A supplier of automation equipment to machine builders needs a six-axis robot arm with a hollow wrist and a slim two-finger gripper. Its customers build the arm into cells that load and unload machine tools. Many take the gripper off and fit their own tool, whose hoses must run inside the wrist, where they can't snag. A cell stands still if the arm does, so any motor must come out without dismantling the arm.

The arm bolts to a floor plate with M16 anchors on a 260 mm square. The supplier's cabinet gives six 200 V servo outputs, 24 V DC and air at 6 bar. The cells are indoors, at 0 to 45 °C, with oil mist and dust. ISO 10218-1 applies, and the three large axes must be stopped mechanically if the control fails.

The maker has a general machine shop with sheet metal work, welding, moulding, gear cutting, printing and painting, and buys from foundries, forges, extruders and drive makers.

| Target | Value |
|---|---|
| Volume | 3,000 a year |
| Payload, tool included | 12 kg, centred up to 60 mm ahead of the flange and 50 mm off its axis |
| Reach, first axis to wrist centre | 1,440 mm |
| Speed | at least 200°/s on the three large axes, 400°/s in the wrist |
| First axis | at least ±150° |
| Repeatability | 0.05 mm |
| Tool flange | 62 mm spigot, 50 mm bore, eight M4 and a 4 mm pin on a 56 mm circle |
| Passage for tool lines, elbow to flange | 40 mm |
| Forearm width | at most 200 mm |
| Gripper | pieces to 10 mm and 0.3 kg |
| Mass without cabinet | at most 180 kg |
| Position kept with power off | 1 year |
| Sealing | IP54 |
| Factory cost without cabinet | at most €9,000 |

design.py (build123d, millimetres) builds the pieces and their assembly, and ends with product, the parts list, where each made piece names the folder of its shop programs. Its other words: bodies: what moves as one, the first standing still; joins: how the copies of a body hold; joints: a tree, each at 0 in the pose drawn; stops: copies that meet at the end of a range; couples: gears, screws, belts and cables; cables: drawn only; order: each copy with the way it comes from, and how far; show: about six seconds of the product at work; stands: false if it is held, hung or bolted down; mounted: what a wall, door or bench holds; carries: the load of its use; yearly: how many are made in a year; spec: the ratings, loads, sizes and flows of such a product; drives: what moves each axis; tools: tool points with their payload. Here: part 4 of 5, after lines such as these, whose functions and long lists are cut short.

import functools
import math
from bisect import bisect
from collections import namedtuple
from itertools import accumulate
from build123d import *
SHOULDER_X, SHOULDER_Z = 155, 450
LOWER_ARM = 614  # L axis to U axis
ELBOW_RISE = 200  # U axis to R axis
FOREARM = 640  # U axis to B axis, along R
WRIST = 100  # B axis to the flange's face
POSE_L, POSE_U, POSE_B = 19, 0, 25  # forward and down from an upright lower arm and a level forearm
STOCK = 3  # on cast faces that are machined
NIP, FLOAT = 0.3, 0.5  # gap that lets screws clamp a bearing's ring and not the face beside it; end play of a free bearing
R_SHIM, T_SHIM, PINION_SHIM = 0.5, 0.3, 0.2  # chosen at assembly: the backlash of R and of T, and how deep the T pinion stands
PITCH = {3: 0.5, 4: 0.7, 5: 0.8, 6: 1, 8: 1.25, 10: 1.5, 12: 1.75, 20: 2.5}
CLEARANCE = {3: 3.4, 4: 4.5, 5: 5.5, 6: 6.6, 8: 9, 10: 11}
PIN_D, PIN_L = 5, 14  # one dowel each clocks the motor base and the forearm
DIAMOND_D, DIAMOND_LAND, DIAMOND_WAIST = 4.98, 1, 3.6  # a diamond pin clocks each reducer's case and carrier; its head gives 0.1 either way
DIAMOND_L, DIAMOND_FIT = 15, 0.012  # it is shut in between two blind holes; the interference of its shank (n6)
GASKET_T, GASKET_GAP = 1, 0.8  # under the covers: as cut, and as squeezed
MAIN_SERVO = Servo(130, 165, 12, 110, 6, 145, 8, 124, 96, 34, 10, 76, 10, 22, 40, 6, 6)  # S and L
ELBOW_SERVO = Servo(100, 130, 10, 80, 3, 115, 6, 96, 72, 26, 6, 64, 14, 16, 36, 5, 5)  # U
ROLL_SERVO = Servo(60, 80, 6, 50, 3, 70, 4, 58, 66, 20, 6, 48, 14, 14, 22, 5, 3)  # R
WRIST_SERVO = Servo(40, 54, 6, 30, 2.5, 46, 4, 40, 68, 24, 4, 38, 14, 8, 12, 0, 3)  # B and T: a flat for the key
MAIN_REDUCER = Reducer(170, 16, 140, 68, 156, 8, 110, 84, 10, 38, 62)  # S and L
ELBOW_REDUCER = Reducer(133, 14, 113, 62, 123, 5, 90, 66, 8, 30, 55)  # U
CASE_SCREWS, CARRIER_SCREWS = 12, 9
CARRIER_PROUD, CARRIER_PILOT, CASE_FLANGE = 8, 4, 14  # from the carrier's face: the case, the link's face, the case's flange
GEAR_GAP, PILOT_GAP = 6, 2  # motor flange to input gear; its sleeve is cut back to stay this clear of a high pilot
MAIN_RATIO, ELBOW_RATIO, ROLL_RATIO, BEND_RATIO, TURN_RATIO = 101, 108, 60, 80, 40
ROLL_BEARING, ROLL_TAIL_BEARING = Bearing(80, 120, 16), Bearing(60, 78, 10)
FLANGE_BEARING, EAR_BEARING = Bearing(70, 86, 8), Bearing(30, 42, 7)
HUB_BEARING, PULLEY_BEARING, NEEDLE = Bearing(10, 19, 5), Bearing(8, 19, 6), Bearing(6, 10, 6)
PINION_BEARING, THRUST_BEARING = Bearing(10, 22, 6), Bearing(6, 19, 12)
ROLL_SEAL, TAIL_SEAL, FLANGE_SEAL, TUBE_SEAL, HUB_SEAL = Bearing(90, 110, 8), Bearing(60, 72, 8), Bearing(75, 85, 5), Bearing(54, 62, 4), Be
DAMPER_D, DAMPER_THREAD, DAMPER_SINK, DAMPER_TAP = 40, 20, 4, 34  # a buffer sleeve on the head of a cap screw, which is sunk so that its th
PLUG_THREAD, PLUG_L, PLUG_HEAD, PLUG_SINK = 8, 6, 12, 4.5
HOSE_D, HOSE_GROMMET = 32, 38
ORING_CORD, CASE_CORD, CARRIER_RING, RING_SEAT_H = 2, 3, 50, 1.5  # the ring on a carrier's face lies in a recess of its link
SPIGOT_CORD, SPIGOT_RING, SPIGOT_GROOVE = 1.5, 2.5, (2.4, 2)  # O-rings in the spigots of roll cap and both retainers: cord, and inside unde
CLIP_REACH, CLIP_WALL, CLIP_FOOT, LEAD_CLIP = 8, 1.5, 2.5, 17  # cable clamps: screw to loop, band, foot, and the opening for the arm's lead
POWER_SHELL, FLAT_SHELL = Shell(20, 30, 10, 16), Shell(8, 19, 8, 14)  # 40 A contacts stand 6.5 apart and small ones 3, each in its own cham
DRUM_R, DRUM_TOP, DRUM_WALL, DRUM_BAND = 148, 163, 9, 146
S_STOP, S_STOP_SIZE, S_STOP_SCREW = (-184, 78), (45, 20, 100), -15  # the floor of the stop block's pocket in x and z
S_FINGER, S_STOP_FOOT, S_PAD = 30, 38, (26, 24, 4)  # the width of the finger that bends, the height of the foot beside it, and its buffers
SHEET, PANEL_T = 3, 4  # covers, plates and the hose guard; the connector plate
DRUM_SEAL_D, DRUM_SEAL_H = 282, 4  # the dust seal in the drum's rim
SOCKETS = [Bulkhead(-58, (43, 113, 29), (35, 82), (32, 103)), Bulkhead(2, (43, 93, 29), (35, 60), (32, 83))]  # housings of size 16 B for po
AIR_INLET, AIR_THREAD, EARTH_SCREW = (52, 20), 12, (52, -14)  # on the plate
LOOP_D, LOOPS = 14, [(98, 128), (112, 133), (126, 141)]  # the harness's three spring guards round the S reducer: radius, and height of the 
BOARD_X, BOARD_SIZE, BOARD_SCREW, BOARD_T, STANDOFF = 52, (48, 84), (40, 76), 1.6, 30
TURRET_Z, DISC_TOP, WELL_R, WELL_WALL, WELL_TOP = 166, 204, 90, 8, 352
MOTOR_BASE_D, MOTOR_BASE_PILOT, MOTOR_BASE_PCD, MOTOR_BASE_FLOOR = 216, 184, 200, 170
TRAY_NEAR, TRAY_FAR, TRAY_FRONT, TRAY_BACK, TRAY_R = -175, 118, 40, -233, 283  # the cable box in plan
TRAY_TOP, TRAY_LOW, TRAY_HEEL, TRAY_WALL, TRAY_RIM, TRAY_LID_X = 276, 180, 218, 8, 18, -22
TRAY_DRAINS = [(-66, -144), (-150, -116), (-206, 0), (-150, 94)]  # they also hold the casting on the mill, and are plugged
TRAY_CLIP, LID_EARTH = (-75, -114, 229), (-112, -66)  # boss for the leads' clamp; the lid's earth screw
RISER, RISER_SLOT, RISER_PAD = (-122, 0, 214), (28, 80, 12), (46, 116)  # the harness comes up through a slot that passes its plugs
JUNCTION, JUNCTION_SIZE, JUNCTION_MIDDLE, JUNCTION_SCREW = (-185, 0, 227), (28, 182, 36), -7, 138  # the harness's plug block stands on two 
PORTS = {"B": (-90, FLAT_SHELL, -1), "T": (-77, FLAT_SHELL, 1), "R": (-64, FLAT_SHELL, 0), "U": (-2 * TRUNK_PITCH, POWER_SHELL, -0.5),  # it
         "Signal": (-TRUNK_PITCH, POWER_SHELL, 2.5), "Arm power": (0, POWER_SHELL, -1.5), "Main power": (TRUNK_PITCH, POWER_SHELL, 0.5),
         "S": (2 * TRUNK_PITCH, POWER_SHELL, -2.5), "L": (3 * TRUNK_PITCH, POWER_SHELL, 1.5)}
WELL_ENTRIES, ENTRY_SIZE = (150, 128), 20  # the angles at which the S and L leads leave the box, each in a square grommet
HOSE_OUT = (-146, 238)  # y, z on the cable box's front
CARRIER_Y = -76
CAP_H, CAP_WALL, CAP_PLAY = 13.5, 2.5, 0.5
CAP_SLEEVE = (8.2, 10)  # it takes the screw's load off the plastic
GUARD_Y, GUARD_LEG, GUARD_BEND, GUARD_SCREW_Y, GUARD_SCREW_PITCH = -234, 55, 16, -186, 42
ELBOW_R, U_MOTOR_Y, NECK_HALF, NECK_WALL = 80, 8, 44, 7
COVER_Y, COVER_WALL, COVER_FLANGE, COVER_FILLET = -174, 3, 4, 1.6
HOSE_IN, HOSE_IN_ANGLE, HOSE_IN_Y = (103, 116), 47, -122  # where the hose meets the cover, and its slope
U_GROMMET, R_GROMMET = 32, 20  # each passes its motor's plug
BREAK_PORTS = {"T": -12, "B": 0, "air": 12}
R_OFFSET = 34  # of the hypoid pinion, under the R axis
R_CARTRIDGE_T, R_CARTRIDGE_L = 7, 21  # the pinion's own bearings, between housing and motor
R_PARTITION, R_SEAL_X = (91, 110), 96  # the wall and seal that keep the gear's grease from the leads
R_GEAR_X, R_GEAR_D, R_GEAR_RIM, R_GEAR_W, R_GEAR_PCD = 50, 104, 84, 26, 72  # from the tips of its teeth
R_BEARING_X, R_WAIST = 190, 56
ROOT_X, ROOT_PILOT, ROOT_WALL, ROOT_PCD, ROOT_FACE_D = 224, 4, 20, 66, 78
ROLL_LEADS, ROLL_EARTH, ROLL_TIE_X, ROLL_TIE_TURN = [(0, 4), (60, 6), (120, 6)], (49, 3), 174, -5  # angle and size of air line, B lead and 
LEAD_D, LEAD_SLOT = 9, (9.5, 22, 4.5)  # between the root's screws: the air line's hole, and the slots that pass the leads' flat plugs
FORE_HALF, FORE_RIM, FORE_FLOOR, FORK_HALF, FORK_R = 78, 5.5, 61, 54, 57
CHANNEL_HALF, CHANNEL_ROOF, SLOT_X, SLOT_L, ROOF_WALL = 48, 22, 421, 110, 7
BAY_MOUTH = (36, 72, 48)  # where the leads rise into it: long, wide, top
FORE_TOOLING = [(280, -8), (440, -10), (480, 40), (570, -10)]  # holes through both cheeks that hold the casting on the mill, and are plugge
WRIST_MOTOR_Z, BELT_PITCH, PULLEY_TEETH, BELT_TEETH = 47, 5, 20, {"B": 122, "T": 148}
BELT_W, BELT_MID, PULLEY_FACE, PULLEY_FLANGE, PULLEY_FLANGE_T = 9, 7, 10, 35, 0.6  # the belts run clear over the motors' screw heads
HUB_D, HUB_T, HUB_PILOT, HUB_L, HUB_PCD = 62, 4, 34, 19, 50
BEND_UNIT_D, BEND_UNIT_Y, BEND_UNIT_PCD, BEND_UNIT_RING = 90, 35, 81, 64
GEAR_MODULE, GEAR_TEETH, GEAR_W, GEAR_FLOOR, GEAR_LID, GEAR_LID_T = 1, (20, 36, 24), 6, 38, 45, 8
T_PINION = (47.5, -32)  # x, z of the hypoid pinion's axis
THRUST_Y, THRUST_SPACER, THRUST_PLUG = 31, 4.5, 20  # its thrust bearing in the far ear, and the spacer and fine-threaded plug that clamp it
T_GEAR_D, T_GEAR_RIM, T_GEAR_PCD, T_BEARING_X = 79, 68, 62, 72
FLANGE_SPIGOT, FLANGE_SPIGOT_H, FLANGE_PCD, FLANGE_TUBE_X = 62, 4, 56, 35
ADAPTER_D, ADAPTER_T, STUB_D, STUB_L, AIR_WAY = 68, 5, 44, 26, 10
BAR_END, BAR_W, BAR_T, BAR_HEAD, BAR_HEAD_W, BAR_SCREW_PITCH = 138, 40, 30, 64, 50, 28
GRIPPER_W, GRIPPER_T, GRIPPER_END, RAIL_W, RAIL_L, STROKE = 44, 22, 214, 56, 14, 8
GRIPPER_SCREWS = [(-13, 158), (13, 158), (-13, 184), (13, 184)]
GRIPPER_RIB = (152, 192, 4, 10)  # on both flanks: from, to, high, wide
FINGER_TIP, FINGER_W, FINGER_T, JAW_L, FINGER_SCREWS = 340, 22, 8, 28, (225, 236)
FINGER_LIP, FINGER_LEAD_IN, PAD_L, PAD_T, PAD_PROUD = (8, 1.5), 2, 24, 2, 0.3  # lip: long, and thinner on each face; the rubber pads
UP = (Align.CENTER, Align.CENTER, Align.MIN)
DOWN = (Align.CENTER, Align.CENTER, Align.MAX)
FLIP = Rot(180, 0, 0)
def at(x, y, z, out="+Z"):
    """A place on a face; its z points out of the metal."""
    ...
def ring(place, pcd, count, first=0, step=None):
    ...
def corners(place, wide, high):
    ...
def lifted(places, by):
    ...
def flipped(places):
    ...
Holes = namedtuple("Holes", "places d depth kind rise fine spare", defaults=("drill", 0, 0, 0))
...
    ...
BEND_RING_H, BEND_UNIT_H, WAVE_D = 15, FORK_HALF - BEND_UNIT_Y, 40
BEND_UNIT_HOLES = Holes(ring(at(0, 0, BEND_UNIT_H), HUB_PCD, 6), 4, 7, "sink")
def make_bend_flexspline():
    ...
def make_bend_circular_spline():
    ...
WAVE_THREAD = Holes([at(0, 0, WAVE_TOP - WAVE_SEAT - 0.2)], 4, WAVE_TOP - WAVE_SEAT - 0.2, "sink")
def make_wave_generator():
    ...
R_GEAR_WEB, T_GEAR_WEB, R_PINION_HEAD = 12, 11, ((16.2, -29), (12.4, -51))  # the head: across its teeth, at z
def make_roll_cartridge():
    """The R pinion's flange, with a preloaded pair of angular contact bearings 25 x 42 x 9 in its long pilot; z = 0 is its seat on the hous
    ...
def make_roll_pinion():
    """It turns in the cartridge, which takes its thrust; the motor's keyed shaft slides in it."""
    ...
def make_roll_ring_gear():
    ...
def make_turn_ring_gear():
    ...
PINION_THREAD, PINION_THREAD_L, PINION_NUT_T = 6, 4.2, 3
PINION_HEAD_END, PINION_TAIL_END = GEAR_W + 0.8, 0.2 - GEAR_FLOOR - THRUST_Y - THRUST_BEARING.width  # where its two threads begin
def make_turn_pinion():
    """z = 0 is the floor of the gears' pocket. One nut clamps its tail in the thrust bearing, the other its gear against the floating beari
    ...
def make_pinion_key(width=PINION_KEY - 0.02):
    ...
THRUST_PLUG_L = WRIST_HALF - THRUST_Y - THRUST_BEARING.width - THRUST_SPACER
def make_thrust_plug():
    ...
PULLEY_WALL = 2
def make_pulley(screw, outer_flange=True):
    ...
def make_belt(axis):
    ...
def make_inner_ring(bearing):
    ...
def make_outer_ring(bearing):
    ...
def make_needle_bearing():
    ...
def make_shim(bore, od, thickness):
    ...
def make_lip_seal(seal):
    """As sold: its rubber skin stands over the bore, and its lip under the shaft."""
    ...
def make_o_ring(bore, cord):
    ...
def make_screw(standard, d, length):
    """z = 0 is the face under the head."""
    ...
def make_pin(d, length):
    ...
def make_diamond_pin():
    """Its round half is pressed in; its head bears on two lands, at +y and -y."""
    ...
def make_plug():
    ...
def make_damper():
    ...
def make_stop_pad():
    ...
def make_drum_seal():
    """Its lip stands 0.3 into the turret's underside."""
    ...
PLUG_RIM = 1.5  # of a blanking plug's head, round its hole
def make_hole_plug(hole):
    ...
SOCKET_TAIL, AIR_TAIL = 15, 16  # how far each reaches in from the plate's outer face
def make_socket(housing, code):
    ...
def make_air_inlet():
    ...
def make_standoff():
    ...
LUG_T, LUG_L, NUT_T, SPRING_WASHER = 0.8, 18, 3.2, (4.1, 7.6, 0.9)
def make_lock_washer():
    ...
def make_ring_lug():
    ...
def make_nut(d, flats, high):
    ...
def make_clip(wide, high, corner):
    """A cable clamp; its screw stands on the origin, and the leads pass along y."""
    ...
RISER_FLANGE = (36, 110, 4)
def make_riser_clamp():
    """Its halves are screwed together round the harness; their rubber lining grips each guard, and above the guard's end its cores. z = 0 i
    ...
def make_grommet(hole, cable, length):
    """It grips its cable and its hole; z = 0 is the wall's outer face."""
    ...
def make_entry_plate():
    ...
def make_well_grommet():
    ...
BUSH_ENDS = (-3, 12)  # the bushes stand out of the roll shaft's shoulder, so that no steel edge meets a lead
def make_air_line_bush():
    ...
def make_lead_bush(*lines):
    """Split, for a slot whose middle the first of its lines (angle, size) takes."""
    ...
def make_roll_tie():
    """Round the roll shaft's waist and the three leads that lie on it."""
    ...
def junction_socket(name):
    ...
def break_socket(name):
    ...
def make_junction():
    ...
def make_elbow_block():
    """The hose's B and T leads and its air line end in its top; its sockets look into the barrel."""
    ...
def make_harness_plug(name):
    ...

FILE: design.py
# The gripper, in the tool's frame. Its two jaws run in tracks side by side; the second is the first, turned half round the gripper's middle.
GRIPPER_Y, JAW_SLIDE, JAW_TRACK, JAW_T = TONGUE_Y + GRIPPER_T / 2, 40, 5, 7


def make_gripper_body():
    with BuildPart() as gripper:
        with Locations((0, GRIPPER_Y, BAR_END + 1)):
            Box(GRIPPER_W, GRIPPER_T, GRIPPER_END - RAIL_L - BAR_END - 1, align=UP)
        with Locations((0, GRIPPER_Y, GRIPPER_END)):
            Box(RAIL_W, GRIPPER_T, RAIL_L, align=DOWN)
        chamfer(gripper.edges().filter_by(Axis.Z), 2)
        with Locations((0, GRIPPER_Y, GRIPPER_RIB[0])):
            Box(GRIPPER_W + 2 * GRIPPER_RIB[2], GRIPPER_RIB[3], GRIPPER_RIB[1] - GRIPPER_RIB[0], align=UP)
        with Locations(*[(0, GRIPPER_Y + side * JAW_TRACK, GRIPPER_END) for side in (-1, 1)]):  # the jaws' guides, closed at both ends
            Box(JAW_SLIDE + STROKE, 5.06, 4, align=DOWN, mode=Mode.SUBTRACT)
            with Locations((0, 0, -7)):
                Box(JAW_SLIDE + STROKE, 8.06, 8.06, mode=Mode.SUBTRACT)
        machine([*counterbored([at(x, TONGUE_Y + GRIPPER_T, z, "+Y") for x, z in GRIPPER_SCREWS], 4, GRIPPER_T), Holes([at(0, 0, BAR_END + 1, "-Z")], 4, 12, "sink")])
    return gripper.part


JAW_HOLES = Holes([at(FINGER_X + FINGER_W / 2, -FINGER_T / 2, z, "+Y") for z in FINGER_SCREWS], 4, JAW_T, "sink")


def make_gripper_jaw():
    with BuildPart() as jaw:
        with Locations((-STROKE / 2, -JAW_TRACK, GRIPPER_END - 7)):
            Box(JAW_SLIDE, 8, 8)
            Box(JAW_SLIDE, 5, 6.8, align=UP)
        with Locations((FINGER_X, -JAW_TRACK, GRIPPER_END - 1)):
            Box((JAW_SLIDE - STROKE) / 2 - FINGER_X, 5, 2, align=(Align.MIN, Align.CENTER, Align.MIN))
        with Locations((FINGER_X, -FINGER_T / 2 - JAW_T, GRIPPER_END + 0.2)):
            Box(FINGER_W, JAW_T + FINGER_T, FINGER_ROOT - GRIPPER_END - 0.2, align=Align.MIN)
            Box(FINGER_W, JAW_T, JAW_L, align=Align.MIN)
        machine([JAW_HOLES])
    return jaw.part


# ================================================================ where everything stands
LOWER = Pos(SHOULDER_X, 0, SHOULDER_Z) * Rot(0, POSE_L, 0)
ELBOW = LOWER * Pos(0, 0, LOWER_ARM) * Rot(0, POSE_U, 0)
FORE = ELBOW * Pos(0, 0, ELBOW_RISE)
HAND = FORE * Pos(FOREARM, 0, 0) * Rot(0, POSE_B, 0)
ROLL, TURN = FORE * at(0, 0, 0, "+X"), HAND * at(0, 0, 0, "+X")  # z along R, z along T
TOOL = TURN * Pos(0, 0, WRIST) * Rot(0, 0, 90)
CASES = {"S": S_CARRIER, "L": L_CARRIER, "U": ELBOW * U_CARRIER}
CARRIERS = {"S": S_CARRIER, "L": LOWER * at(0, CARRIER_Y, 0, "-Y"), "U": LOWER * at(0, CARRIER_Y, LOWER_ARM, "-Y")}
REDUCERS = {"S": MAIN_REDUCER, "L": MAIN_REDUCER, "U": ELBOW_REDUCER}
HUBS = {axis: FORE * hub_place(axis) for axis in SIDES}
PLATES = {axis: FORE * motor_place(axis) for axis in SIDES}
DRIVE_PULLEYS = {axis: HUBS[axis] * Pos(BELT_SPAN[axis], 0, 0) for axis in SIDES}
R_CARTRIDGE = ELBOW * R_MOTOR_SEAT * Rot(0, 0, 270)
MOTORS = {"S": S_MOTOR, "L": L_MOTOR, "U": ELBOW * U_MOTOR * Rot(0, 0, 90), "R": R_CARTRIDGE * Pos(0, 0, R_CARTRIDGE_T), "B": PLATES["B"] * FLIP * Rot(0, 0, 180), "T": PLATES["T"] * FLIP}
SERVOS = {"S": MAIN_SERVO, "L": MAIN_SERVO, "U": ELBOW_SERVO, "R": ROLL_SERVO}
PANEL_IN = PANEL * FLIP
BOARD = PANEL_IN * Pos(BOARD_X, 0, STANDOFF)
LID = Pos(0, 0, TRAY_TOP + GASKET_GAP)
# Each end of an earth wire has a bare thread of its own, a serrated washer under its one lug and a spring washer over it. By piece: the seats, and how each lug is turned
EARTHING = {"plate": ([PANEL * Pos(*EARTH_SCREW) * FLIP], [0]), "base": (BASE_EARTH_SEATS, [270, 180]), "turret": (TRAY_EARTH_SEATS, [285, 0, 170, 195]), "lid": ([LID * Pos(*LID_EARTH) * FLIP], [30]),
            "arm": ([LOWER * ARM_EARTH], [90]), "elbow": ([ELBOW * seat for seat in ELBOW_EARTHS], [10, 55]), "forearm": ([FORE * FOREARM_EARTH], [270])}
LUGS = {name: [seat * Pos(0, 0, LUG_T) * Rot(0, 0, turn) for seat, turn in zip(*points)] for name, points in EARTHING.items()}
EARTH_LUGS, EARTH_GRIP = [lug for lugs in LUGS.values() for lug in lugs], LUG_T + SPRING_WASHER[2]
LEAD_CLIPS = [Pos(*TRAY_CLIP) * Rot(0, 0, 270), ELBOW * CHAMBER_LUG * Rot(0, 0, HOSE_IN_ANGLE + 90)]
DAMPERS = [L_DAMPER, ELBOW * U_DAMPER_SEAT]
GUARD = LOWER * at(HOSE_X, GUARD_Y, GUARD_Z, "+Y")
ELBOW_COVER = ELBOW * at(0, COVER_SEAT_Y, 0, "-Y")
GASKET = Pos(0, 0, -(GASKET_T + GASKET_GAP) / 2)  # from the underside of its cover

FORE_COVERS = [FORE * at(0, y, 0, "-Y") for y in (FORE_HALF + GASKET_GAP + SHEET, -FORE_HALF - GASKET_GAP)]
JUNCTION_SOCKETS = {name: Pos(*JUNCTION) * junction_socket(name) for name in PORTS}
BREAK_SOCKETS = {name: ELBOW * BREAK_SEAT * break_socket(name) for name in BREAK_PORTS}
STOP_PADS = [S_STOP_SEAT * at((S_STOP_SIZE[0] - S_PAD[0]) / 2, side * S_STOP_SIZE[1] / 2, S_STOP_SIZE[2] - S_PAD[1] / 2, out) for side, out in ((-1, "-Y"), (1, "+Y"))]
DIAMOND_PINS = [pin(places[axis], r) for pin, places in ((case_pin, CASES), (carrier_pin, CARRIERS)) for axis, r in REDUCERS.items()]  # their lands stand across the line to the pilot
DOWELS = [TURRET_PIN, root_pin(ROLL * Pos(0, 0, R_SHAFT_END))]
BUSHES = lead_holes(ROLL * Pos(0, 0, R_SHOULDER_X - 6))
ROOT_BUSHES = lead_holes(ROLL * Pos(0, 0, ROOT_X + ROOT_WALL - BUSH_ENDS[1]))  # they close the forearm's slots, flush against its grommet
DRAIN_PLUGS = [at(x, y, tray_floor(x - CLEARANCE[6] / 2 - PLUG_RIM)) for x, y in TRAY_DRAINS]  # from inside; each head rests on the uphill side of its hole
HOLE_PLUGS = [FORE * beside(axis, x, z, FORE_FLOOR + STOCK / 2) for axis in SIDES for x, z in FORE_TOOLING]
THRUST = HAND * THRUST_SEAT
GEAR_LID_AT = HAND * at(0, -GEAR_LID, 0, "-Y")
JAWS = [TOOL * Pos(0, GRIPPER_Y, 0) * Rot(0, 0, turn) for turn in (0, 180)]
FINGERS = [jaw * at(0, FINGER_T / 2, 0, "-Y") for jaw in JAWS]
FINGER_PADS = [jaw * at(FINGER_X + PAD_T - PAD_PROUD, 0, PAD_END - PAD_L / 2, "-X") * Rot(0, 0, 90) for jaw in JAWS]


def meshing(turn, teeth, other, direction):
    """How a gear stands that meshes with one standing at turn; direction leads from that one to it."""
    return direction + 180 + 180 / other - (turn - direction) * teeth / other


IDLER_TURN = meshing(180 - BELT_SLOPE["T"] + POSE_B, *GEAR_TEETH[:2], IDLER_ANGLE)
PINION_TURN = meshing(IDLER_TURN, *GEAR_TEETH[1:], math.degrees(math.atan2(T_PINION[1] - GEAR_AT[1][1], T_PINION[0] - GEAR_AT[1][0])))
IDLER_AT, PINION_AT = HAND * GEAR_SEATS[1] * Rot(0, 0, IDLER_TURN), HAND * GEAR_SEATS[2] * Rot(0, 0, PINION_TURN)


def placed(frame, places, lift=0):
    return [frame * place for place in lifted(places, lift)]


# Each set of screws: its size, and the places of the faces under their heads. All but the covers' and the earth screws go in with thread-locker
SCREWS = {
    "stop": ("ISO4762 M6x50", placed(S_STOP_SEAT, STOP_CUTS[0].places)),
    "panel": ("ISO7380 M5x12", lifted(PANEL_HOLES, GASKET_GAP + PANEL_T)),
    "sockets": ("ISO7380 M4x8", placed(PANEL, SOCKET_HOLES, 4)),
    "plate earth": ("ISO7380 M4x12", [PANEL * PANEL_TOP * Pos(*EARTH_SCREW)]),
    **{f"{name} earth": ("ISO7380 M4x10", lifted(LUGS[name], EARTH_GRIP)) for name in ("base", "turret", "arm", "elbow", "forearm")},
    "lid earth": ("ISO7380 M4x10", [LID * Pos(*LID_EARTH, SHEET)]),
    "base clip": ("ISO4762 M5x10", lifted(LOOP_CLIPS, CLIP_FOOT)),
    **{f"{name} clip": ("ISO4762 M5x10", lifted([place], CLIP_FOOT)) for name, place in zip(("turret", "elbow", "hose"), [*LEAD_CLIPS, LOWER * HOSE_CLIP])},
    "riser": ("ISO7380 M5x12", lifted(RISER_HOLES, RISER_FLANGE[2])),
    "break": ("ISO7380 M4x10", placed(ELBOW, BREAK_HOLES, SHEET)),
    "shoulder cap": ("ISO7380 M8x25", placed(LOWER, [ARM_JACK], CAP_H)),
    **{f"{axis} stop": ("ISO4762 M20x30", lifted([place], -DAMPER_SINK)) for axis, place in zip("LU", DAMPERS)},
    "board": ("ISO7380 M3x6", corners(BOARD * Pos(0, 0, BOARD_T), *BOARD_SCREW)),
    **{f"{axis} case": ({8: "ISO4762 M8x30", 5: "ISO4762 M5x25"}[r.screw], ring(CASES[axis] * Pos(0, 0, -CASE_FLANGE), r.pcd, CASE_SCREWS, 15)) for axis, r in REDUCERS.items()},
    "S carrier": ("ISO4762 M10x30", MOTOR_BASE_CUTS[0].places),
    "L carrier": ("ISO4762 M10x35", ring(LOWER * ARM_FOOT, MAIN_REDUCER.carrier_pcd, CARRIER_SCREWS)),
    "U carrier": ("ISO4762 M8x35", ring(LOWER * ARM_HEAD, ELBOW_REDUCER.carrier_pcd, CARRIER_SCREWS)),
    "motor base": ("ISO4762 M8x30", lifted(ring(TURRET_FOOT, MOTOR_BASE_PCD, CASE_SCREWS, 15), TURRET_Z - MOTOR_BASE.start)),
    **{f"{axis} motor": ({8: "ISO4762 M8x25", 6: "ISO4762 M6x20", 4: "ISO4762 M4x20"}[s.screw], ring(MOTORS[axis] * Pos(0, 0, s.flange), s.pcd, 4, 45)) for axis, s in SERVOS.items()},
    **{f"{axis} gear": ({6: "ISO4762 M6x40", 5: "ISO4762 M5x35"}[SERVOS[axis].tap], [MOTORS[axis] * Pos(0, 0, -GEAR_GAP - r.gear_l) * FLIP]) for axis, r in REDUCERS.items()},
    "lid": ("ISO7380 M5x12", lifted(TRAY_HOLES, GASKET_GAP + SHEET)),
    "junction": ("ISO4762 M4x45", lifted(JUNCTION_HOLES, JUNCTION_SIZE[2])),
    "guard back": ("ISO4762 M5x10", placed(LOWER, GUARD_HOLES[:2], SHEET)),
    "guard front": ("ISO4762 M5x10", placed(LOWER, GUARD_HOLES[2:], SHEET)),
    "elbow cover": ("ISO7380 M4x12", placed(ELBOW, COVER_HOLES, GASKET_GAP + COVER_FLANGE)),
    "R ring gear": ("ISO4762 M5x20", placed(ROLL, R_SHAFT_CUTS[-1].places, R_GEAR_WEB)),
    "R retainer": ("ISO4762 M5x16", placed(ROLL, R_RETAINER_CUTS[0].places, -R_RETAINER_CUTS[0].depth)),
    "R cap": ("ISO4762 M4x12", placed(ROLL, R_CAP_CUTS[0].places)),
    "root": ("ISO4762 M6x30", root_holes(ROLL * Pos(0, 0, ROOT_X + ROOT_WALL))),
    **{f"{axis} hub": ({"B": "ISO4762 M4x16", "T": "ISO4762 M4x10"}[axis], placed(HUBS[axis], HUB_CUTS[0].places)) for axis in SIDES},
    **{f"{axis} motor": ("ISO7380 M4x8", ring(PLATES[axis] * Pos(0, 0, SHEET), WRIST_SERVO.pcd, 2, 45)) for axis in SIDES},
    **{f"{axis} plate": ("ISO7380 M5x12", lifted(plate_holes(PLATES[axis]), SHEET)) for axis in SIDES},
    **{f"{axis} drive pulley": ("ISO7380 M3x8", [DRIVE_PULLEYS[axis] * Pos(0, 0, SHAFT_TIP + PULLEY_WALL)]) for axis in SIDES},
    **{f"{axis} pulley": ({"B": "ISO7380 M4x40", "T": "ISO7380 M4x8"}[axis], [HUBS[axis] * Pos(0, 0, SHAFT_TIP + PULLEY_WALL)]) for axis in SIDES},
    **{f"{axis} cover": ("ISO7380 M4x10", placed(FORE, fore_cover_holes(axis), GASKET_GAP + SHEET)) for axis in SIDES},
    "B unit": ("ISO4762 M3x20", ring(HAND * BEND_SEAT * Pos(0, 0, BEND_RING_H), BEND_UNIT_PCD, 8, 22.5)),
    "gear lid": ("ISO4762 M3x10", placed(GEAR_LID_AT, GEAR_LID_CUTS[2].places, -GEAR_LID_CUTS[2].depth)),
    "T ring gear": ("ISO4762 M3x16", placed(TURN, FLANGE_CUTS[2].places, T_GEAR_WEB + NIP)),
    "T retainer": ("ISO4762 M3x16", placed(TURN, T_RETAINER_CUTS[0].places, -T_RETAINER_CUTS[0].depth)),
    "adapter": ("ISO4762 M4x12", placed(TOOL, flipped(ADAPTER_HOLES), ADAPTER_T)),
    "bar": ("ISO4762 M5x30", placed(TOOL, ADAPTER_CUTS[2].places, -ADAPTER_CUTS[2].depth)),
    "gripper": ("ISO4762 M4x25", placed(TOOL, BAR_CUTS[-1].places, GRIPPER_T - 4.4)),
    **{f"finger {k + 1}": ("ISO7380 M4x12", placed(place, FINGER_CUTS[0].places)) for k, place in enumerate(FINGERS)},
}


def screws(size):
    """All copies of one size of screw, set by set."""
    standard, thread = size.split(" M")
    screw = make_screw(standard, *map(int, thread.split("x")))
    return [place * screw for own, places in SCREWS.values() if own == size for place in places]


def screws_of(*sets):
    """The names of the copies in these sets."""
    names, count = [], {}
    for name, (size, places) in SCREWS.items():
        first, count[size] = count.get(size, 0), count.get(size, 0) + len(places)
        names += [f"Screw {size}-{first + k + 1}" for k in range(len(places)) if name in sets]
    return names


def copies(piece, places):
    return [place * piece for place in places]


if __name__ == "__main__":
    main = [MOTORS["S"], MOTORS["L"]]
    wrist_motors = [MOTORS["B"], MOTORS["T"]]
    hub_bearings, pulley_bearings = lifted(HUBS.values(), HUB_END), lifted(HUBS.values(), HUB_OUTER)
    pinion_bearing = PINION_AT * Pos(0, 0, -PINION_BEARING.width)
    main_encoder = make_servo_encoder(MAIN_SERVO)
    assembly = Compound(children=[
        Location() * make_base(),  # Base-1
        S_STOP_SEAT * make_stop_block(),  # Stop block-1
        *copies(make_stop_pad(), STOP_PADS),  # Stop pad
        Pos(0, 0, DRUM_TOP) * make_drum_seal(),  # Drum seal-1
        PANEL * GASKET * make_plate_gasket(),  # Plate gasket-1
        PANEL * make_connector_plate(),  # Connector plate-1
        PANEL * PANEL_TOP * Pos(SOCKETS[0].x, 0) * make_socket(SOCKETS[0], -2),  # Power socket-1
        PANEL * PANEL_TOP * Pos(SOCKETS[1].x, 0) * make_socket(SOCKETS[1], 2),  # Signal socket-1
        PANEL * PANEL_TOP * Pos(*AIR_INLET) * make_air_inlet(),  # Air inlet-1
        *copies(make_standoff(), corners(PANEL_IN * Pos(BOARD_X, 0), *BOARD_SCREW)),  # Standoff
        PANEL_IN * Pos(AIR_INLET[0], -AIR_INLET[1]) * make_nut(AIR_THREAD, 14, 3),  # Air inlet nut-1
        *copies(make_lock_washer(), lifted(EARTH_LUGS, -LUG_T)),  # Earth lock washer
        *copies(make_ring_lug(), EARTH_LUGS),  # Earth lug
        *copies(make_shim(*SPRING_WASHER), lifted(EARTH_LUGS, LUG_T)),  # Earth spring washer
        *copies(make_nut(4, 7, NUT_T), lifted(LUGS["plate"] + LUGS["lid"], EARTH_GRIP)),  # Earth nut
        *copies(make_clip(len(LOOPS) * LOOP_D, LOOP_D, LOOP_D / 2 + 1), LOOP_CLIPS),  # Harness clamp
        *copies(make_clip(LEAD_CLIP, LEAD_CLIP, LEAD_CLIP / 2 + 1), LEAD_CLIPS),  # Lead clamp
        BOARD * make_battery_board(),  # Battery board-1
        *copies(make_reducer_case(MAIN_REDUCER), [CASES["S"], CASES["L"]]),  # Main reducer case
        *copies(make_reducer_carrier(MAIN_REDUCER), [CARRIERS["S"], CARRIERS["L"]]),  # Main reducer carrier
        *copies(make_input_gear(MAIN_SERVO, MAIN_REDUCER.gear_l, MAIN_REDUCER.bore - 2, MAIN_REDUCER.bore - 10), main),  # Main reducer input gear
        *copies(make_o_ring(MAIN_REDUCER.pilot - 5, CASE_CORD), lifted([CASES["S"], CASES["L"]], case_groove_z(MAIN_REDUCER))),  # Main case O-ring
        *copies(make_servo_stator(MAIN_SERVO), main),  # Main motor stator
        *copies(make_servo_rotor(MAIN_SERVO), main),  # Main motor rotor
        *copies(make_servo_brake(MAIN_SERVO), main),  # Main motor brake
        MOTORS["S"] * main_encoder,  # S motor encoder-1
        MOTORS["L"] * main_encoder,  # L motor encoder-1
        *copies(make_o_ring(MAIN_SERVO.pilot + 2, ORING_CORD), lifted(main, 0.28 * ORING_CORD)),  # Main motor O-ring
        *copies(make_o_ring(CARRIER_RING, ORING_CORD), lifted(CARRIERS.values(), RING_SEAT_H / 2)),  # Carrier O-ring
        *copies(make_pin(PIN_D, PIN_L), lifted(DOWELS, -PIN_L / 2)),  # Dowel pin
        *copies(make_diamond_pin(), lifted(DIAMOND_PINS, -DIAMOND_L / 2)),  # Diamond pin
        Location() * make_motor_base(),  # Motor base-1
        Location() * make_turret(),  # Turret-1
        Pos(*RISER) * make_riser_clamp(),  # Riser clamp-1
        at(TRAY_FRONT, *HOSE_OUT, "+X") * make_grommet(HOSE_GROMMET, HOSE_D, 12),  # Hose grommet-1
        *copies(make_well_grommet(), ENTRIES),  # Well grommet
        LID * GASKET * make_lid_gasket(),  # Lid gasket-1
        LID * make_turret_lid(),  # Turret lid-1
        Pos(*JUNCTION) * make_junction(),  # Plug block-1
        JUNCTION_SOCKETS["Main power"] * make_harness_plug("Main power"),  # Main power harness plug-1
        JUNCTION_SOCKETS["Arm power"] * make_harness_plug("Arm power"),  # Arm power harness plug-1
        JUNCTION_SOCKETS["Signal"] * make_harness_plug("Signal"),  # Signal harness plug-1
        JUNCTION_SOCKETS["S"] * make_harness_plug("S"),  # S harness plug-1
        JUNCTION_SOCKETS["L"] * make_harness_plug("L"),  # L harness plug-1
        JUNCTION_SOCKETS["U"] * make_harness_plug("U"),  # U harness plug-1
        JUNCTION_SOCKETS["R"] * make_harness_plug("R"),  # R harness plug-1
        JUNCTION_SOCKETS["B"] * make_harness_plug("B"),  # B harness plug-1
        JUNCTION_SOCKETS["T"] * make_harness_plug("T"),  # T harness plug-1
        *copies(make_damper(), DAMPERS),  # Damper
        LOWER * make_lower_arm(),  # Lower arm-1
        LOWER * ARM_FOOT * make_shoulder_cap(),  # Shoulder cap-1
        LOWER * ARM_JACK * make_shim(*CAP_SLEEVE, CAP_H),  # Cap sleeve-1
        LOWER * HOSE_CLIP * make_clip(HOSE_D, HOSE_D, HOSE_D / 2 + 1),  # Hose clamp-1
        GUARD * make_hose_guard(),  # Hose guard-1
        *copies(make_plug(), [*placed(LOWER, [ARM_FOOT, ARM_HEAD]), *placed(HAND, WRIST_PLUG_SEATS), S_DRAIN, S_FILL, *lifted([L_VENT], -PLUG_SINK), *placed(ELBOW, [U_VENT, R_INLET, R_OUTLET], -PLUG_SINK)]),  # Grease plug
        CASES["U"] * make_reducer_case(ELBOW_REDUCER),  # U reducer case-1
        CARRIERS["U"] * make_reducer_carrier(ELBOW_REDUCER),  # U reducer carrier-1
        MOTORS["U"] * make_input_gear(ELBOW_SERVO, ELBOW_REDUCER.gear_l, ELBOW_REDUCER.bore - 2, ELBOW_REDUCER.bore - 10),  # U reducer input gear-1
        CASES["U"] * Pos(0, 0, case_groove_z(ELBOW_REDUCER)) * make_o_ring(ELBOW_REDUCER.pilot - 5, CASE_CORD),  # U case O-ring-1
        MOTORS["U"] * make_servo_stator(ELBOW_SERVO),  # U motor stator-1
        MOTORS["U"] * make_servo_rotor(ELBOW_SERVO),  # U motor rotor-1
        MOTORS["U"] * make_servo_brake(ELBOW_SERVO),  # U motor brake-1
        MOTORS["U"] * make_servo_encoder(ELBOW_SERVO),  # U motor encoder-1
        MOTORS["U"] * Pos(0, 0, 0.28 * ORING_CORD) * make_o_ring(ELBOW_SERVO.pilot + 2, ORING_CORD),  # U motor O-ring-1
        ELBOW * make_elbow_housing(),  # Elbow housing-1
        ELBOW_COVER * GASKET * make_elbow_gasket(),  # Elbow gasket-1
        ELBOW_COVER * make_hose_insert(),  # Hose insert-1
        ELBOW_COVER * make_elbow_cover(),  # Elbow cover-1
        ELBOW * BREAK_SEAT * make_elbow_block(),  # Elbow plug block-1
        BREAK_SOCKETS["B"] * make_harness_plug("B"),  # B coil plug-1
        BREAK_SOCKETS["T"] * make_harness_plug("T"),  # T coil plug-1
        MOTORS["R"] * make_servo_stator(ROLL_SERVO),  # R motor stator-1
        MOTORS["R"] * make_servo_rotor(ROLL_SERVO),  # R motor rotor-1
        MOTORS["R"] * make_servo_brake(ROLL_SERVO),  # R motor brake-1
        MOTORS["R"] * make_servo_encoder(ROLL_SERVO),  # R motor encoder-1
        *copies(make_o_ring(ROLL_SERVO.pilot + 2, ORING_CORD), lifted([MOTORS["R"], R_CARTRIDGE], 0.28 * ORING_CORD)),  # R motor O-ring
        R_CARTRIDGE * make_roll_cartridge(),  # R pinion cartridge-1

        R_CARTRIDGE * make_roll_pinion(),  # R hypoid pinion-1
        ELBOW * U_LEAD_HOLE * make_grommet(U_GROMMET, 8, NECK_WALL),  # U lead grommet-1
        ELBOW * R_LEAD_HOLE * make_grommet(R_GROMMET, 6, 8),  # R lead grommet-1
        ROLL * Pos(0, 0, R_SHOULDER_X) * make_shim(ROLL_BEARING.bore + 0.1, 100, R_SHIM),  # R shim-1
        ROLL * make_roll_ring_gear(),  # R hypoid ring gear-1
        ROLL * make_roll_shaft(),  # Roll shaft-1
        BUSHES[0] * make_air_line_bush(),  # Air line bush-1
        *copies(make_lead_bush(ROLL_LEADS[1], ROLL_EARTH), [BUSHES[1], ROOT_BUSHES[1]]),  # Twin lead bush
        *copies(make_lead_bush(ROLL_LEADS[2]), [BUSHES[2], ROOT_BUSHES[2]]),  # Lead bush
        ROLL * Pos(0, 0, ROLL_TIE_X) * Rot(0, 0, ROLL_TIE_TURN) * make_roll_tie(),  # Roll tie-1
        ROLL * Pos(0, 0, R_BEARING_X) * make_inner_ring(ROLL_BEARING),  # R bearing inner ring-1
        ROLL * Pos(0, 0, R_BEARING_X) * make_outer_ring(ROLL_BEARING),  # R bearing outer ring-1
        ROLL * Pos(0, 0, R_TAIL_X) * make_inner_ring(ROLL_TAIL_BEARING),  # R tail bearing inner ring-1
        ROLL * Pos(0, 0, R_TAIL_X) * make_outer_ring(ROLL_TAIL_BEARING),  # R tail bearing outer ring-1
        ROLL * make_seal_ring(),  # Seal ring-1
        ROLL * make_roll_retainer(),  # Roll retainer-1
        ROLL * Pos(0, 0, R_RETAINER.groove[1]) * make_o_ring(ROLL_BEARING.od - SPIGOT_RING, SPIGOT_CORD),  # R retainer O-ring-1
        *copies(make_lip_seal(ROLL_SEAL), [ROLL * Pos(0, 0, x) for x in (R_RETAINER_END - ROLL_SEAL.width, R_SEAL_X)]),  # R lip seal
        ROLL * make_roll_cap(),  # Roll cap-1
        ROLL * Pos(0, 0, R_TAIL_X - 1) * FLIP * make_lip_seal(TAIL_SEAL),  # Tail lip seal-1
        ROLL * Pos(0, 0, R_CAP.groove[1]) * make_o_ring(ROLL_TAIL_BEARING.od - SPIGOT_RING, SPIGOT_CORD),  # R cap O-ring-1
        FORE * make_forearm(),  # Forearm-1
        FORE * Pos(ROOT_X + ROOT_WALL + (BAY_MOUTH[0] + 1) / 2, 0, CHANNEL_ROOF) * make_entry_plate(),  # Forearm grommet-1
        *copies(make_hole_plug(CLEARANCE[5]), HOLE_PLUGS),  # Hole plug
        FORE * DRIVER_HOLE * make_hole_plug(FOREARM_JIG[0].d),  # Driver hole plug-1
        *copies(make_hole_plug(CLEARANCE[6]), DRAIN_PLUGS),  # Drain plug
        *copies(make_forearm_gasket(), [FORE_COVERS[0] * Pos(0, 0, SHEET + GASKET_GAP) * GASKET, FORE_COVERS[1] * GASKET]),  # Forearm gasket
        *copies(make_forearm_cover(), FORE_COVERS),  # Forearm cover
        *copies(make_motor_plate(), PLATES.values()),  # Motor plate
        *copies(make_servo_stator(WRIST_SERVO), wrist_motors),  # Wrist motor stator
        *copies(make_servo_rotor(WRIST_SERVO), flipped(DRIVE_PULLEYS.values())),  # Wrist motor rotor
        *copies(make_servo_brake(WRIST_SERVO), wrist_motors),  # Wrist motor brake
        *copies(make_servo_encoder(WRIST_SERVO), wrist_motors),  # Wrist motor encoder
        *copies(make_pulley(WRIST_SERVO.tap), lifted(DRIVE_PULLEYS.values(), HUB_T)),  # Motor pulley
        *copies(make_pulley(SHAFT_TAP.d, outer_flange=False), lifted(HUBS.values(), HUB_T)),  # Shaft pulley
        HUBS["B"] * Pos(0, 0, HUB_T + BELT_MID) * make_belt("B"),  # B belt-1
        HUBS["T"] * Pos(0, 0, HUB_T + BELT_MID) * make_belt("T"),  # T belt-1
        *copies(make_wrist_hub(), HUBS.values()),  # Wrist hub
        *copies(make_inner_ring(HUB_BEARING), hub_bearings),  # Hub bearing inner ring
        *copies(make_outer_ring(HUB_BEARING), hub_bearings),  # Hub bearing outer ring
        *copies(make_inner_ring(PULLEY_BEARING), pulley_bearings),  # Pulley bearing inner ring
        *copies(make_outer_ring(PULLEY_BEARING), pulley_bearings),  # Pulley bearing outer ring
        *copies(make_shim(*HUB_WASHER, HUB_SPRING), lifted(pulley_bearings, -HUB_SPRING)),  # Hub wave washer
        *copies(make_lip_seal(HUB_SEAL), lifted(HUBS.values(), HUB_SEAL_END - HUB_SEAL.width)),  # Hub lip seal
        HUBS["B"] * make_bend_shaft(),  # Bend shaft-1
        HUBS["T"] * make_turn_shaft(),  # Turn shaft-1
        HUBS["B"] * Pos(0, 0, BEND_UNIT_Y - FORE_FLOOR) * make_bend_circular_spline(),  # B reducer circular spline-1
        HUBS["B"] * Pos(0, 0, BEND_UNIT_Y - FORE_FLOOR) * make_wave_generator(),  # B reducer wave generator-1
        HAND * BEND_SEAT * make_bend_flexspline(),  # B reducer flexspline-1
        HAND * make_wrist_housing(),  # Wrist housing-1
        GEAR_LID_AT * make_gear_lid(),  # Gear lid-1
        GEAR_LID_AT * Pos(0, 0, GEAR_LID_T - EAR_BEARING.width) * make_inner_ring(EAR_BEARING),  # Ear bearing inner ring-1
        GEAR_LID_AT * Pos(0, 0, GEAR_LID_T - EAR_BEARING.width) * make_outer_ring(EAR_BEARING),  # Ear bearing outer ring-1
        HAND * LID_PIN_SEAT * Pos(0, 0, -5) * make_pin(4, 10),  # Gear lid pin-1
        IDLER_AT * Pos(0, 0, -10) * make_pin(NEEDLE.bore, IDLER_PIN),  # Idler pin-1
        IDLER_AT * make_idler_gear(),  # Idler gear-1
        IDLER_AT * Pos(0, 0, IDLER.start) * make_needle_bearing(),  # Needle bearing-1
        PINION_AT * make_turn_pinion(),  # T hypoid pinion-1
        PINION_AT * make_pinion_key(),  # Pinion key-1
        PINION_AT * make_pinion_gear(),  # Pinion gear-1
        *copies(make_nut(PINION_THREAD, 10, PINION_NUT_T), [PINION_AT * Pos(0, 0, PINION_GEAR.outside[-1][1]), THRUST * Pos(0, 0, THRUST_BEARING.width)]),  # Pinion nut
        pinion_bearing * make_inner_ring(PINION_BEARING),  # Pinion bearing inner ring-1
        pinion_bearing * make_outer_ring(PINION_BEARING),  # Pinion bearing outer ring-1
        THRUST * make_inner_ring(THRUST_BEARING),  # Thrust bearing inner ring-1
        THRUST * make_outer_ring(THRUST_BEARING),  # Thrust bearing outer ring-1
        THRUST * Pos(0, 0, -PINION_SHIM) * make_shim(THRUST_BEARING.od - 4, THRUST_BEARING.od - 0.1, PINION_SHIM),  # Pinion shim-1
        THRUST * Pos(0, 0, THRUST_BEARING.width) * make_shim(THRUST_BEARING.od - 4, THRUST_BEARING.od - 0.1, THRUST_SPACER),  # Thrust spacer-1
        HAND * THRUST_MOUTH * make_thrust_plug(),  # Thrust plug-1
        TURN * Pos(0, 0, T_BEARING_X - T_SHIM) * make_shim(T_GEAR_D + 1, FLANGE_BEARING.od - 0.1, T_SHIM),  # T shim-1
        TURN * Pos(0, 0, T_RETAINER.groove[1]) * make_o_ring(FLANGE_BEARING.od - SPIGOT_RING, SPIGOT_CORD),  # T retainer O-ring-1
        TURN * make_turn_ring_gear(),  # T hypoid ring gear-1
        TURN * make_tool_flange(),  # Tool flange-1
        TURN * Pos(0, 0, T_BEARING_X) * make_inner_ring(FLANGE_BEARING),  # T bearing inner ring-1
        TURN * Pos(0, 0, T_BEARING_X) * make_outer_ring(FLANGE_BEARING),  # T bearing outer ring-1
        TURN * make_flange_retainer(),  # Flange retainer-1
        TURN * Pos(0, 0, T_RETAINER_END - FLANGE_SEAL.width) * make_lip_seal(FLANGE_SEAL),  # T lip seal-1
        TURN * Pos(0, 0, FLANGE_TUBE_X - 0.5 + TUBE_SEAL.width) * FLIP * make_lip_seal(TUBE_SEAL),  # Tube lip seal-1
        *copies(make_pin(4, 10), placed(TOOL, [Pos(FLANGE_PCD / 2, 0), *BAR_PINS], -5)),  # Tool pin
        TOOL * make_tool_adapter(),  # Tool adapter-1
        TOOL * make_tool_bar(),  # Tool bar-1
        TOOL * make_gripper_body(),  # Gripper body-1
        *copies(make_gripper_jaw(), JAWS),  # Gripper jaw
        *copies(make_finger(), FINGERS),  # Finger
        *copies(make_finger_pad(), FINGER_PADS),  # Finger pad
        *screws("ISO4762 M3x10"),  # Screw ISO4762 M3x10
        *screws("ISO4762 M3x16"),  # Screw ISO4762 M3x16
        *screws("ISO4762 M3x20"),  # Screw ISO4762 M3x20
        *screws("ISO4762 M4x10"),  # Screw ISO4762 M4x10
        *screws("ISO4762 M4x12"),  # Screw ISO4762 M4x12
        *screws("ISO4762 M4x16"),  # Screw ISO4762 M4x16
        *screws("ISO4762 M4x20"),  # Screw ISO4762 M4x20
        *screws("ISO4762 M4x25"),  # Screw ISO4762 M4x25
        *screws("ISO4762 M4x45"),  # Screw ISO4762 M4x45
        *screws("ISO4762 M5x10"),  # Screw ISO4762 M5x10
        *screws("ISO4762 M5x16"),  # Screw ISO4762 M5x16
        *screws("ISO4762 M5x20"),  # Screw ISO4762 M5x20
        *screws("ISO4762 M5x25"),  # Screw ISO4762 M5x25
        *screws("ISO4762 M5x30"),  # Screw ISO4762 M5x30
        *screws("ISO4762 M5x35"),  # Screw ISO4762 M5x35
        *screws("ISO4762 M6x20"),  # Screw ISO4762 M6x20
        *screws("ISO4762 M6x30"),  # Screw ISO4762 M6x30
        *screws("ISO4762 M6x40"),  # Screw ISO4762 M6x40
        *screws("ISO4762 M6x50"),  # Screw ISO4762 M6x50
        *screws("ISO4762 M8x25"),  # Screw ISO4762 M8x25
        *screws("ISO4762 M8x30"),  # Screw ISO4762 M8x30
        *screws("ISO4762 M8x35"),  # Screw ISO4762 M8x35
        *screws("ISO4762 M10x30"),  # Screw ISO4762 M10x30
        *screws("ISO4762 M10x35"),  # Screw ISO4762 M10x35
        *screws("ISO4762 M20x30"),  # Screw ISO4762 M20x30
        *screws("ISO7380 M3x6"),  # Screw ISO7380 M3x6
        *screws("ISO7380 M3x8"),  # Screw ISO7380 M3x8
        *screws("ISO7380 M4x8"),  # Screw ISO7380 M4x8
        *screws("ISO7380 M4x10"),  # Screw ISO7380 M4x10
        *screws("ISO7380 M4x12"),  # Screw ISO7380 M4x12
        *screws("ISO7380 M4x40"),  # Screw ISO7380 M4x40
        *screws("ISO7380 M5x12"),  # Screw ISO7380 M5x12
        *screws("ISO7380 M8x25"),  # Screw ISO7380 M8x25
    ])


# ================================================================ the product
TEAL, DARK, GEAR_STEEL = "#3f8fb0 paint", "#454547 paint", "case-hardening steel 16MnCr5"
MADE = {  # the A356 castings come from the foundry in the T6 temper
    "Base": ("cast iron", DARK), "Stop block": ("mild steel S235", DARK), "Connector plate": ("steel DC01", DARK), "Battery board": ("FR4", "green plastic"),
    "Motor base": ("ductile iron", "grey steel"), "Turret": ("ductile iron", TEAL), "Turret lid": ("steel DC01", TEAL),
    "Lower arm": ("ductile iron", TEAL), "Hose guard": ("steel DC01", TEAL),
    "Elbow housing": ("aluminium A356", TEAL), "Elbow cover": ("PC-ABS", "#3f8fb0 plastic"),
    "Roll shaft": ("steel C45", "bright steel"), "Seal ring": ("bearing steel 100Cr6", "bright steel"), "Roll retainer": ("aluminium 6061-T6", TEAL), "Roll cap": ("aluminium 6061-T6", TEAL),
    "Forearm": ("aluminium A356", TEAL), "Forearm cover": ("aluminium 5052-H32", TEAL), "Motor plate": ("steel DC01", "zinc steel"),
    "Wrist hub": ("steel C45", "bright steel"), "Bend shaft": ("steel C45", "bright steel"), "Turn shaft": (GEAR_STEEL, "bright steel"),
    "Idler gear": (GEAR_STEEL, "bright steel"), "Pinion gear": (GEAR_STEEL, "bright steel"),
    "Wrist housing": ("aluminium A356", TEAL), "Gear lid": ("aluminium 6061-T6", TEAL), "Tool flange": ("steel C45", "blackened steel"), "Flange retainer": ("aluminium 6061-T6", TEAL),
    "Tool adapter": ("aluminium 6061-T6", "#5a5866 anodised aluminium"), "Tool bar": ("aluminium 6061-T6", "#8c8c8c anodised aluminium"), "Finger": ("aluminium 6061-T6", "#8c8c8c anodised aluminium"),
    **{name: ("rubber NBR", "black rubber") for name in ("Plate gasket", "Lid gasket", "Elbow gasket", "Forearm gasket", "Finger pad")},
    "Shoulder cap": ("PC-ABS", "#3f8fb0 plastic"),
}


def point(place):
    return [round(v, 3) for v in place.position]


def way(place):
    """The direction of a place's z."""
    return [round(v, 6) for v in Plane(place).z_dir]


def thread(place, d, depth, male=False, fine=0):
    return {"male": male, "d": d, "pitch": fine or PITCH[d], "from": point(place), "to": point(place * Pos(0, 0, -depth))}


def threads(holes):
    return [thread(place, holes.d, holes.depth) for place in holes.places]


def bought(name, material, finish, grams, **more):
    return {"bought": name, "material": material, "finish": finish, "grams": grams, **more}


def servo_pieces(prefix, servo, name, grams, encoders=None):
    """Stator, rotor, brake and encoder of one motor."""
    name += ", 200 V, with shaft seal, 24 V spring brake, absolute encoder and winding temperature sensor"
    flange = {} if servo.key else {"threads": threads(Holes(ring(FLIP, servo.pcd, 4, 45), servo.screw, servo.flange))}
    return {f"{prefix} stator": bought(name, "aluminium", TEAL if servo.key else "black paint", round(0.52 * grams), **flange),
            f"{prefix} rotor": bought(name, "steel", "bright steel", round(0.24 * grams), threads=[thread(at(0, 0, -servo.shaft_l, "-Z"), servo.tap, 3.5 * servo.tap)]),
            f"{prefix} brake": bought(name, "steel", TEAL if servo.key else "grey steel", round(0.18 * grams)),
            **{piece: bought(name, "aluminium", finish, round(0.06 * grams)) for piece, finish in encoders or [(f"{prefix} encoder", TEAL if servo.key else "black plastic")]}}


def reducer_pieces(prefix, reducer, name, grams):
    return {f"{prefix} case": bought(name, "alloy steel", "grey steel", round(0.4 * grams)),
            f"{prefix} carrier": bought(name, "alloy steel", "bright steel", round(0.57 * grams), threads=threads(carrier_holes(reducer))),
            f"{prefix} input gear": bought(name, "alloy steel", "bright steel", round(0.03 * grams))}


def bearing_pieces(prefix, name, grams):
    return {f"{prefix} {side} ring": bought(name, "bearing steel", "bright steel", share * grams) for side, share in (("inner", 0.4), ("outer", 0.6))}


BEND_UNIT = f"strain wave reducer, flat unit 20 with crossed roller bearing, greased for life, {BEND_RATIO} to 1, 34 N m"
ROLL_SET = f"hypoid reducer gear set, lapped pair with pinion bearing cartridge, 1 and {ROLL_RATIO} teeth, ring {R_GEAR_D}, offset {R_OFFSET}"
TURN_SET = f"hypoid reducer gear set, lapped pair, 2 and {2 * TURN_RATIO} teeth, ring {T_GEAR_D}"
# 40 N a finger, for pieces to 12 wide and 0.4 kg; the 12 kg are the flange's
GRIPPER = f"air cylinder with two parallel jaws on long ball guides, rack and pinion, two pistons of 16, stroke {2 * STROKE}, spring closing"
AIR_UNION = "push-in bulkhead union M12 x 1 for tube 4, with its nut"
HARNESS_BLOCK = "modular harness connector block with nine coded, latching plugs, 250 V, contacts of 40 A and 5 A"
ELBOW_BLOCK = "modular harness connector block with two coded, latching plugs of 12 poles, 250 V 5 A, and a push-in union for tube 4"
SCREW_FINISH = {"L carrier": TEAL, "U carrier": TEAL, "L stop": TEAL, "U stop": TEAL, "shoulder cap": "zinc steel"}  # those at shoulder and elbow are painted with the arm
PIECES = {
    **{name: {"folder": name.lower().replace(" ", "_"), "material": material, "finish": finish} for name, (material, finish) in MADE.items()},
    **{f"Screw {size}": {"bought": size, "finish": SCREW_FINISH.get(name, "blackened steel")} for name, (size, _) in SCREWS.items()},
    **servo_pieces("Main motor", MAIN_SERVO, "AC servo motor 2.2 kW, 7.2 N m at 3000 rpm, 13 A, 5000 rpm at most", 7600, [("S motor encoder", TEAL), ("L motor encoder", "#26282b paint")]),
    **servo_pieces("U motor", ELBOW_SERVO, "AC servo motor 1 kW, 3.2 N m at 3000 rpm, 6.6 A, 5000 rpm at most", 3600),
    **servo_pieces("R motor", ROLL_SERVO, "AC servo motor 400 W, 1.27 N m at 3000 rpm, 2.5 A, 6000 rpm at most", 1700),
    **servo_pieces("Wrist motor", WRIST_SERVO, "AC servo motor 150 W, 0.48 N m at 3000 rpm, 1.6 A, 6500 rpm at most, short shaft and tapped flange", 700),
    **reducer_pieces("Main reducer", MAIN_REDUCER, f"two-stage cycloidal reducer with main bearings and lip seal, {MAIN_RATIO} to 1, 600 N m", 8200),
    **reducer_pieces("U reducer", ELBOW_REDUCER, f"two-stage cycloidal reducer with main bearings and lip seal, {ELBOW_RATIO} to 1, 245 N m", 3900),
    "B reducer flexspline": bought(BEND_UNIT, "alloy steel", "grey steel", 300),
    "B reducer circular spline": bought(BEND_UNIT, "alloy steel", "bright steel", 260, threads=threads(BEND_UNIT_HOLES)),
    "B reducer wave generator": bought(BEND_UNIT, "bearing steel", "bright steel", 55, threads=threads(WAVE_THREAD)),
    "R hypoid pinion": bought(ROLL_SET, "case-hardened steel", "bright steel", 150), "R pinion cartridge": bought(ROLL_SET, "steel", "grey steel", 280),
    "R hypoid ring gear": bought(ROLL_SET, "case-hardened steel", "bright steel", 790),
    "T hypoid pinion": bought(TURN_SET, "case-hardened steel", "bright steel", 60,
                              threads=[thread(place, PINION_THREAD, -PINION_THREAD_L, True) for place in (at(0, 0, PINION_HEAD_END), at(0, 0, PINION_TAIL_END, "-Z"))]),
    "T hypoid ring gear": bought(TURN_SET, "case-hardened steel", "bright steel", 240),
    **bearing_pieces("R bearing", "crossed roller bearing 80 x 120 x 16, sealed, greased for life", 700), **bearing_pieces("R tail bearing", "thin section bearing 60 x 78 x 10, sealed", 105),
    **bearing_pieces("T bearing", "crossed roller bearing 70 x 86 x 8", 100), **bearing_pieces("Ear bearing", "thin section bearing 30 x 42 x 7, sealed", 25),
    **bearing_pieces("Hub bearing", "BEARING 6800", 5), **bearing_pieces("Pulley bearing", "BEARING 698", 7), **bearing_pieces("Pinion bearing", "BEARING 6900", 9),
    **bearing_pieces("Thrust bearing", "double row axial angular contact ball bearing 6 x 19 x 12, preloaded, 4.9 kN either way", 20),
    **{f"{name} shim": bought(f"shim ring {size} x {t}, from a graded set", "spring steel", "bright steel", grams)
       for name, size, t, grams in (("R", "80 x 100", R_SHIM, 11), ("T", "80 x 86", T_SHIM, 1.8), ("Pinion", "15 x 19", PINION_SHIM, 0.2))},
    "Thrust spacer": bought(f"spacer ring 15 x 19 x {THRUST_SPACER}", "steel", "bright steel", 3.7), "Pinion nut": {"bought": "ISO4035 M6"},
    "Thrust plug": bought(f"headless screw plug M{THRUST_PLUG} x 1 with hexagon socket and sealing coat", "steel", "zinc steel", 10, threads=[thread(Location(), THRUST_PLUG, THRUST_PLUG_L, True, 1)]),
    "Cap sleeve": bought(f"spacer sleeve {CAP_SLEEVE[0]} x {CAP_SLEEVE[1]} x {CAP_H}", "steel", "zinc steel", 2.7),
    "Hub wave washer": bought(f"bearing preload wave washer {HUB_WASHER[0]} x {HUB_WASHER[1]} x 0.3, three waves, free height 1.1, 60 N at {HUB_SPRING}", "spring steel", "blackened steel", 0.2),
    "Needle bearing": bought("drawn cup needle bearing 6 x 10 x 6", "bearing steel", "bright steel", 1.5),
    **{f"{name} lip seal": bought(f"shaft seal {s.bore} x {s.od} x {s.width}", "rubber NBR", "black rubber", s.od // 6)
       for name, s in (("R", ROLL_SEAL), ("Tail", TAIL_SEAL), ("T", FLANGE_SEAL), ("Tube", TUBE_SEAL), ("Hub", HUB_SEAL))},
    "Drum seal": bought(f"axial dust lip seal for a bore of {DRUM_SEAL_D}", "rubber NBR", "black rubber", 20),
    **{f"{name} case O-ring": {"bought": f"ORING {r.pilot - 5}x{CASE_CORD}", "material": "rubber NBR"} for name, r in (("Main", MAIN_REDUCER), ("U", ELBOW_REDUCER))},
    **{f"{name} motor O-ring": {"bought": f"ORING {s.pilot + 2}x{ORING_CORD}", "material": "rubber NBR"} for name, s in (("Main", MAIN_SERVO), ("U", ELBOW_SERVO), ("R", ROLL_SERVO))},
    "Carrier O-ring": {"bought": f"ORING {CARRIER_RING}x{ORING_CORD}", "material": "rubber NBR"},
    **{f"{name} O-ring": {"bought": f"ORING {piece.groove[0] - SPIGOT_RING}x{SPIGOT_CORD}", "material": "rubber NBR"} for name, piece in (("R cap", R_CAP), ("R retainer", R_RETAINER), ("T retainer", T_RETAINER))},
    **{f"{name} pulley": bought(f"timing pulley HTD 5M, 20 teeth, 9 mm belt, {flanges}, bore 8 with a flat, for an M{d} end screw", "aluminium 6061", "aluminium", 20)
       for name, flanges, d in (("Motor", "two flanges", WRIST_SERVO.tap), ("Shaft", "one flange", SHAFT_TAP.d))},
    **{f"{axis} belt": bought(f"timing belt round-tooth 5 mm, 9 wide, endless, {teeth * BELT_PITCH} long", "rubber", "black rubber", teeth // 6, flexible=True) for axis, teeth in BELT_TEETH.items()},
    "Pinion key": bought("parallel key DIN 6885 B 2 x 2 x 6", "steel C45", "bright steel", 0.2),
    "Idler pin": bought("hardened dowel pin 6 h6 x 24", "bearing steel", "bright steel", 5),
    "Tool pin": {"bought": "ISO2338 4x10"}, "Gear lid pin": {"bought": "ISO2338 4x10"}, "Dowel pin": {"bought": f"ISO2338 {PIN_D}x{PIN_L}"},
    "Diamond pin": bought(f"hardened and ground diamond locating pin {PIN_D} x {DIAMOND_L}, shank n6, head f7 with lands of {DIAMOND_LAND}", "bearing steel", "bright steel", 1.8),
    "Grease plug": bought("screw plug M8 with hexagon socket and sealing coat", "steel", "zinc steel", 5, threads=[thread(Location(), PLUG_THREAD, PLUG_L - 1, True)]),
    "Damper": bought("buffer sleeve 40 x 30 x 16", "polyurethane rubber", "#2f6a84 rubber", 11),
    "Stop pad": bought("buffer pad 26 x 24 x 4", "polyurethane rubber", "black rubber", 3),
    "Power socket": bought("rectangular panel connector size 16 B with two locking levers, four modules, 9 poles 40 A, 21 poles 10 A and four earth terminals, 250 V, coded", "aluminium", "grey steel", 240),
    "Signal socket": bought("rectangular panel connector size 10 B with two locking levers, 42 poles, 10 A, coded", "aluminium", "grey steel", 170),
    "Air inlet": bought(AIR_UNION, "brass", "nickel", 16, threads=[thread(Location(), AIR_THREAD, AIR_TAIL, True, 1)]),
    "Air inlet nut": bought(AIR_UNION, "brass", "nickel", 1.4, threads=[thread(Pos(0, 0, 3), AIR_THREAD, 3, fine=1)]),
    "Earth lock washer": bought("serrated lock washer DIN 6798 A 4.3", "spring steel", "zinc steel", 0.2), "Earth nut": {"bought": "ISO4032 M4"},
    "Earth lug": bought("crimp ring lug M4 for 2.5 mm2", "copper", "tin", 1), "Earth spring washer": bought("spring lock washer DIN 127 B 4", "spring steel", "zinc steel", 0.2),
    **{f"{name} clamp": bought(f"rubber-lined cable clamp {d}, 12 wide, for M5", "steel", "zinc steel", grams) for name, d, grams in (("Harness", f"{len(LOOPS)} x {LOOP_D}", 14), ("Lead", LEAD_CLIP, 10), ("Hose", HOSE_D, 16))},
    **{f"{axis} lead grommet": bought(f"split cable grommet {hole} for cable {d}", "rubber NBR", "black rubber", grams) for axis, hole, d, grams in (("U", U_GROMMET, 8, 9), ("R", R_GROMMET, 6, 4))},
    "Riser clamp": bought(f"split flanged cable entry with strain relief, rubber-lined, for three conduits {LOOP_D}", "PA6-GF30 V0", "black plastic", 75),
    "Hose grommet": bought(f"split conduit grommet {HOSE_GROMMET} for hose {HOSE_D}", "rubber NBR", "#38383a rubber", 8),
    "Hose insert": bought(f"split conduit grommet, U shape, {HOSE_GROMMET} for hose {HOSE_D}", "rubber NBR", "#38383a rubber", 10),
    "Well grommet": bought(f"split cable entry grommet, {ENTRY_SIZE} square, for cable 10", "rubber NBR", "black rubber", 3),
    "Air line bush": bought(f"cable sleeve {LEAD_D} x 15 for cable 4", "rubber NBR", "black rubber", 0.8),
    **{f"{name} bush": bought(f"split oblong grommet {LEAD_SLOT[1]} x {LEAD_SLOT[0]} for {what}", "rubber NBR", "black rubber", 3) for name, what in (("Lead", "cable 6"), ("Twin lead", "cables 6 and 3"))},
    "Roll tie": bought("cable tie 4.8 x 250", "PA6", "black plastic", 1.6, flexible=True),
    "Forearm grommet": bought("split membrane cable entry plate 72 x 36", "rubber EPDM", "black rubber", 10),
    **{name: bought(f"blanking plug for hole {d}", "rubber NBR", "black rubber", 0.3) for name, d in (("Hole plug", CLEARANCE[5]), ("Driver hole plug", FOREARM_JIG[0].d), ("Drain plug", CLEARANCE[6]))},
    "Standoff": bought(f"hexagon standoff M3 x {STANDOFF}, male and female", "brass", "nickel", 6, threads=[thread(Location(), 3, PANEL_T, True), thread(Pos(0, 0, STANDOFF), 3, 7)]),
    "Plug block": bought(HARNESS_BLOCK, "PA6-GF30 V0", "black plastic", 220),
    **{f"{name} harness plug": bought(HARNESS_BLOCK, "PA6-GF30 V0", "black plastic", 24 if shell is POWER_SHELL else 5) for name, (_, shell, _) in PORTS.items()},
    "Elbow plug block": bought(ELBOW_BLOCK, "PA6-GF30 V0", "black plastic", 24), **{f"{axis} coil plug": bought(ELBOW_BLOCK, "PA6-GF30 V0", "black plastic", 5) for axis in SIDES},

    "Gripper body": bought(GRIPPER, "aluminium", "#96949c anodised aluminium", 190), "Gripper jaw": bought(GRIPPER, "stainless steel", "bright steel", 60, threads=threads(JAW_HOLES)),
}


def motor(prefix, k=1, encoder=None):
    """The copies of a motor that stand still."""
    return [f"{prefix} stator-{k}", f"{prefix} brake-{k}", encoder or f"{prefix} encoder-{k}"]


def several(name, *numbers):
    return [f"{name}-{k}" for k in numbers]
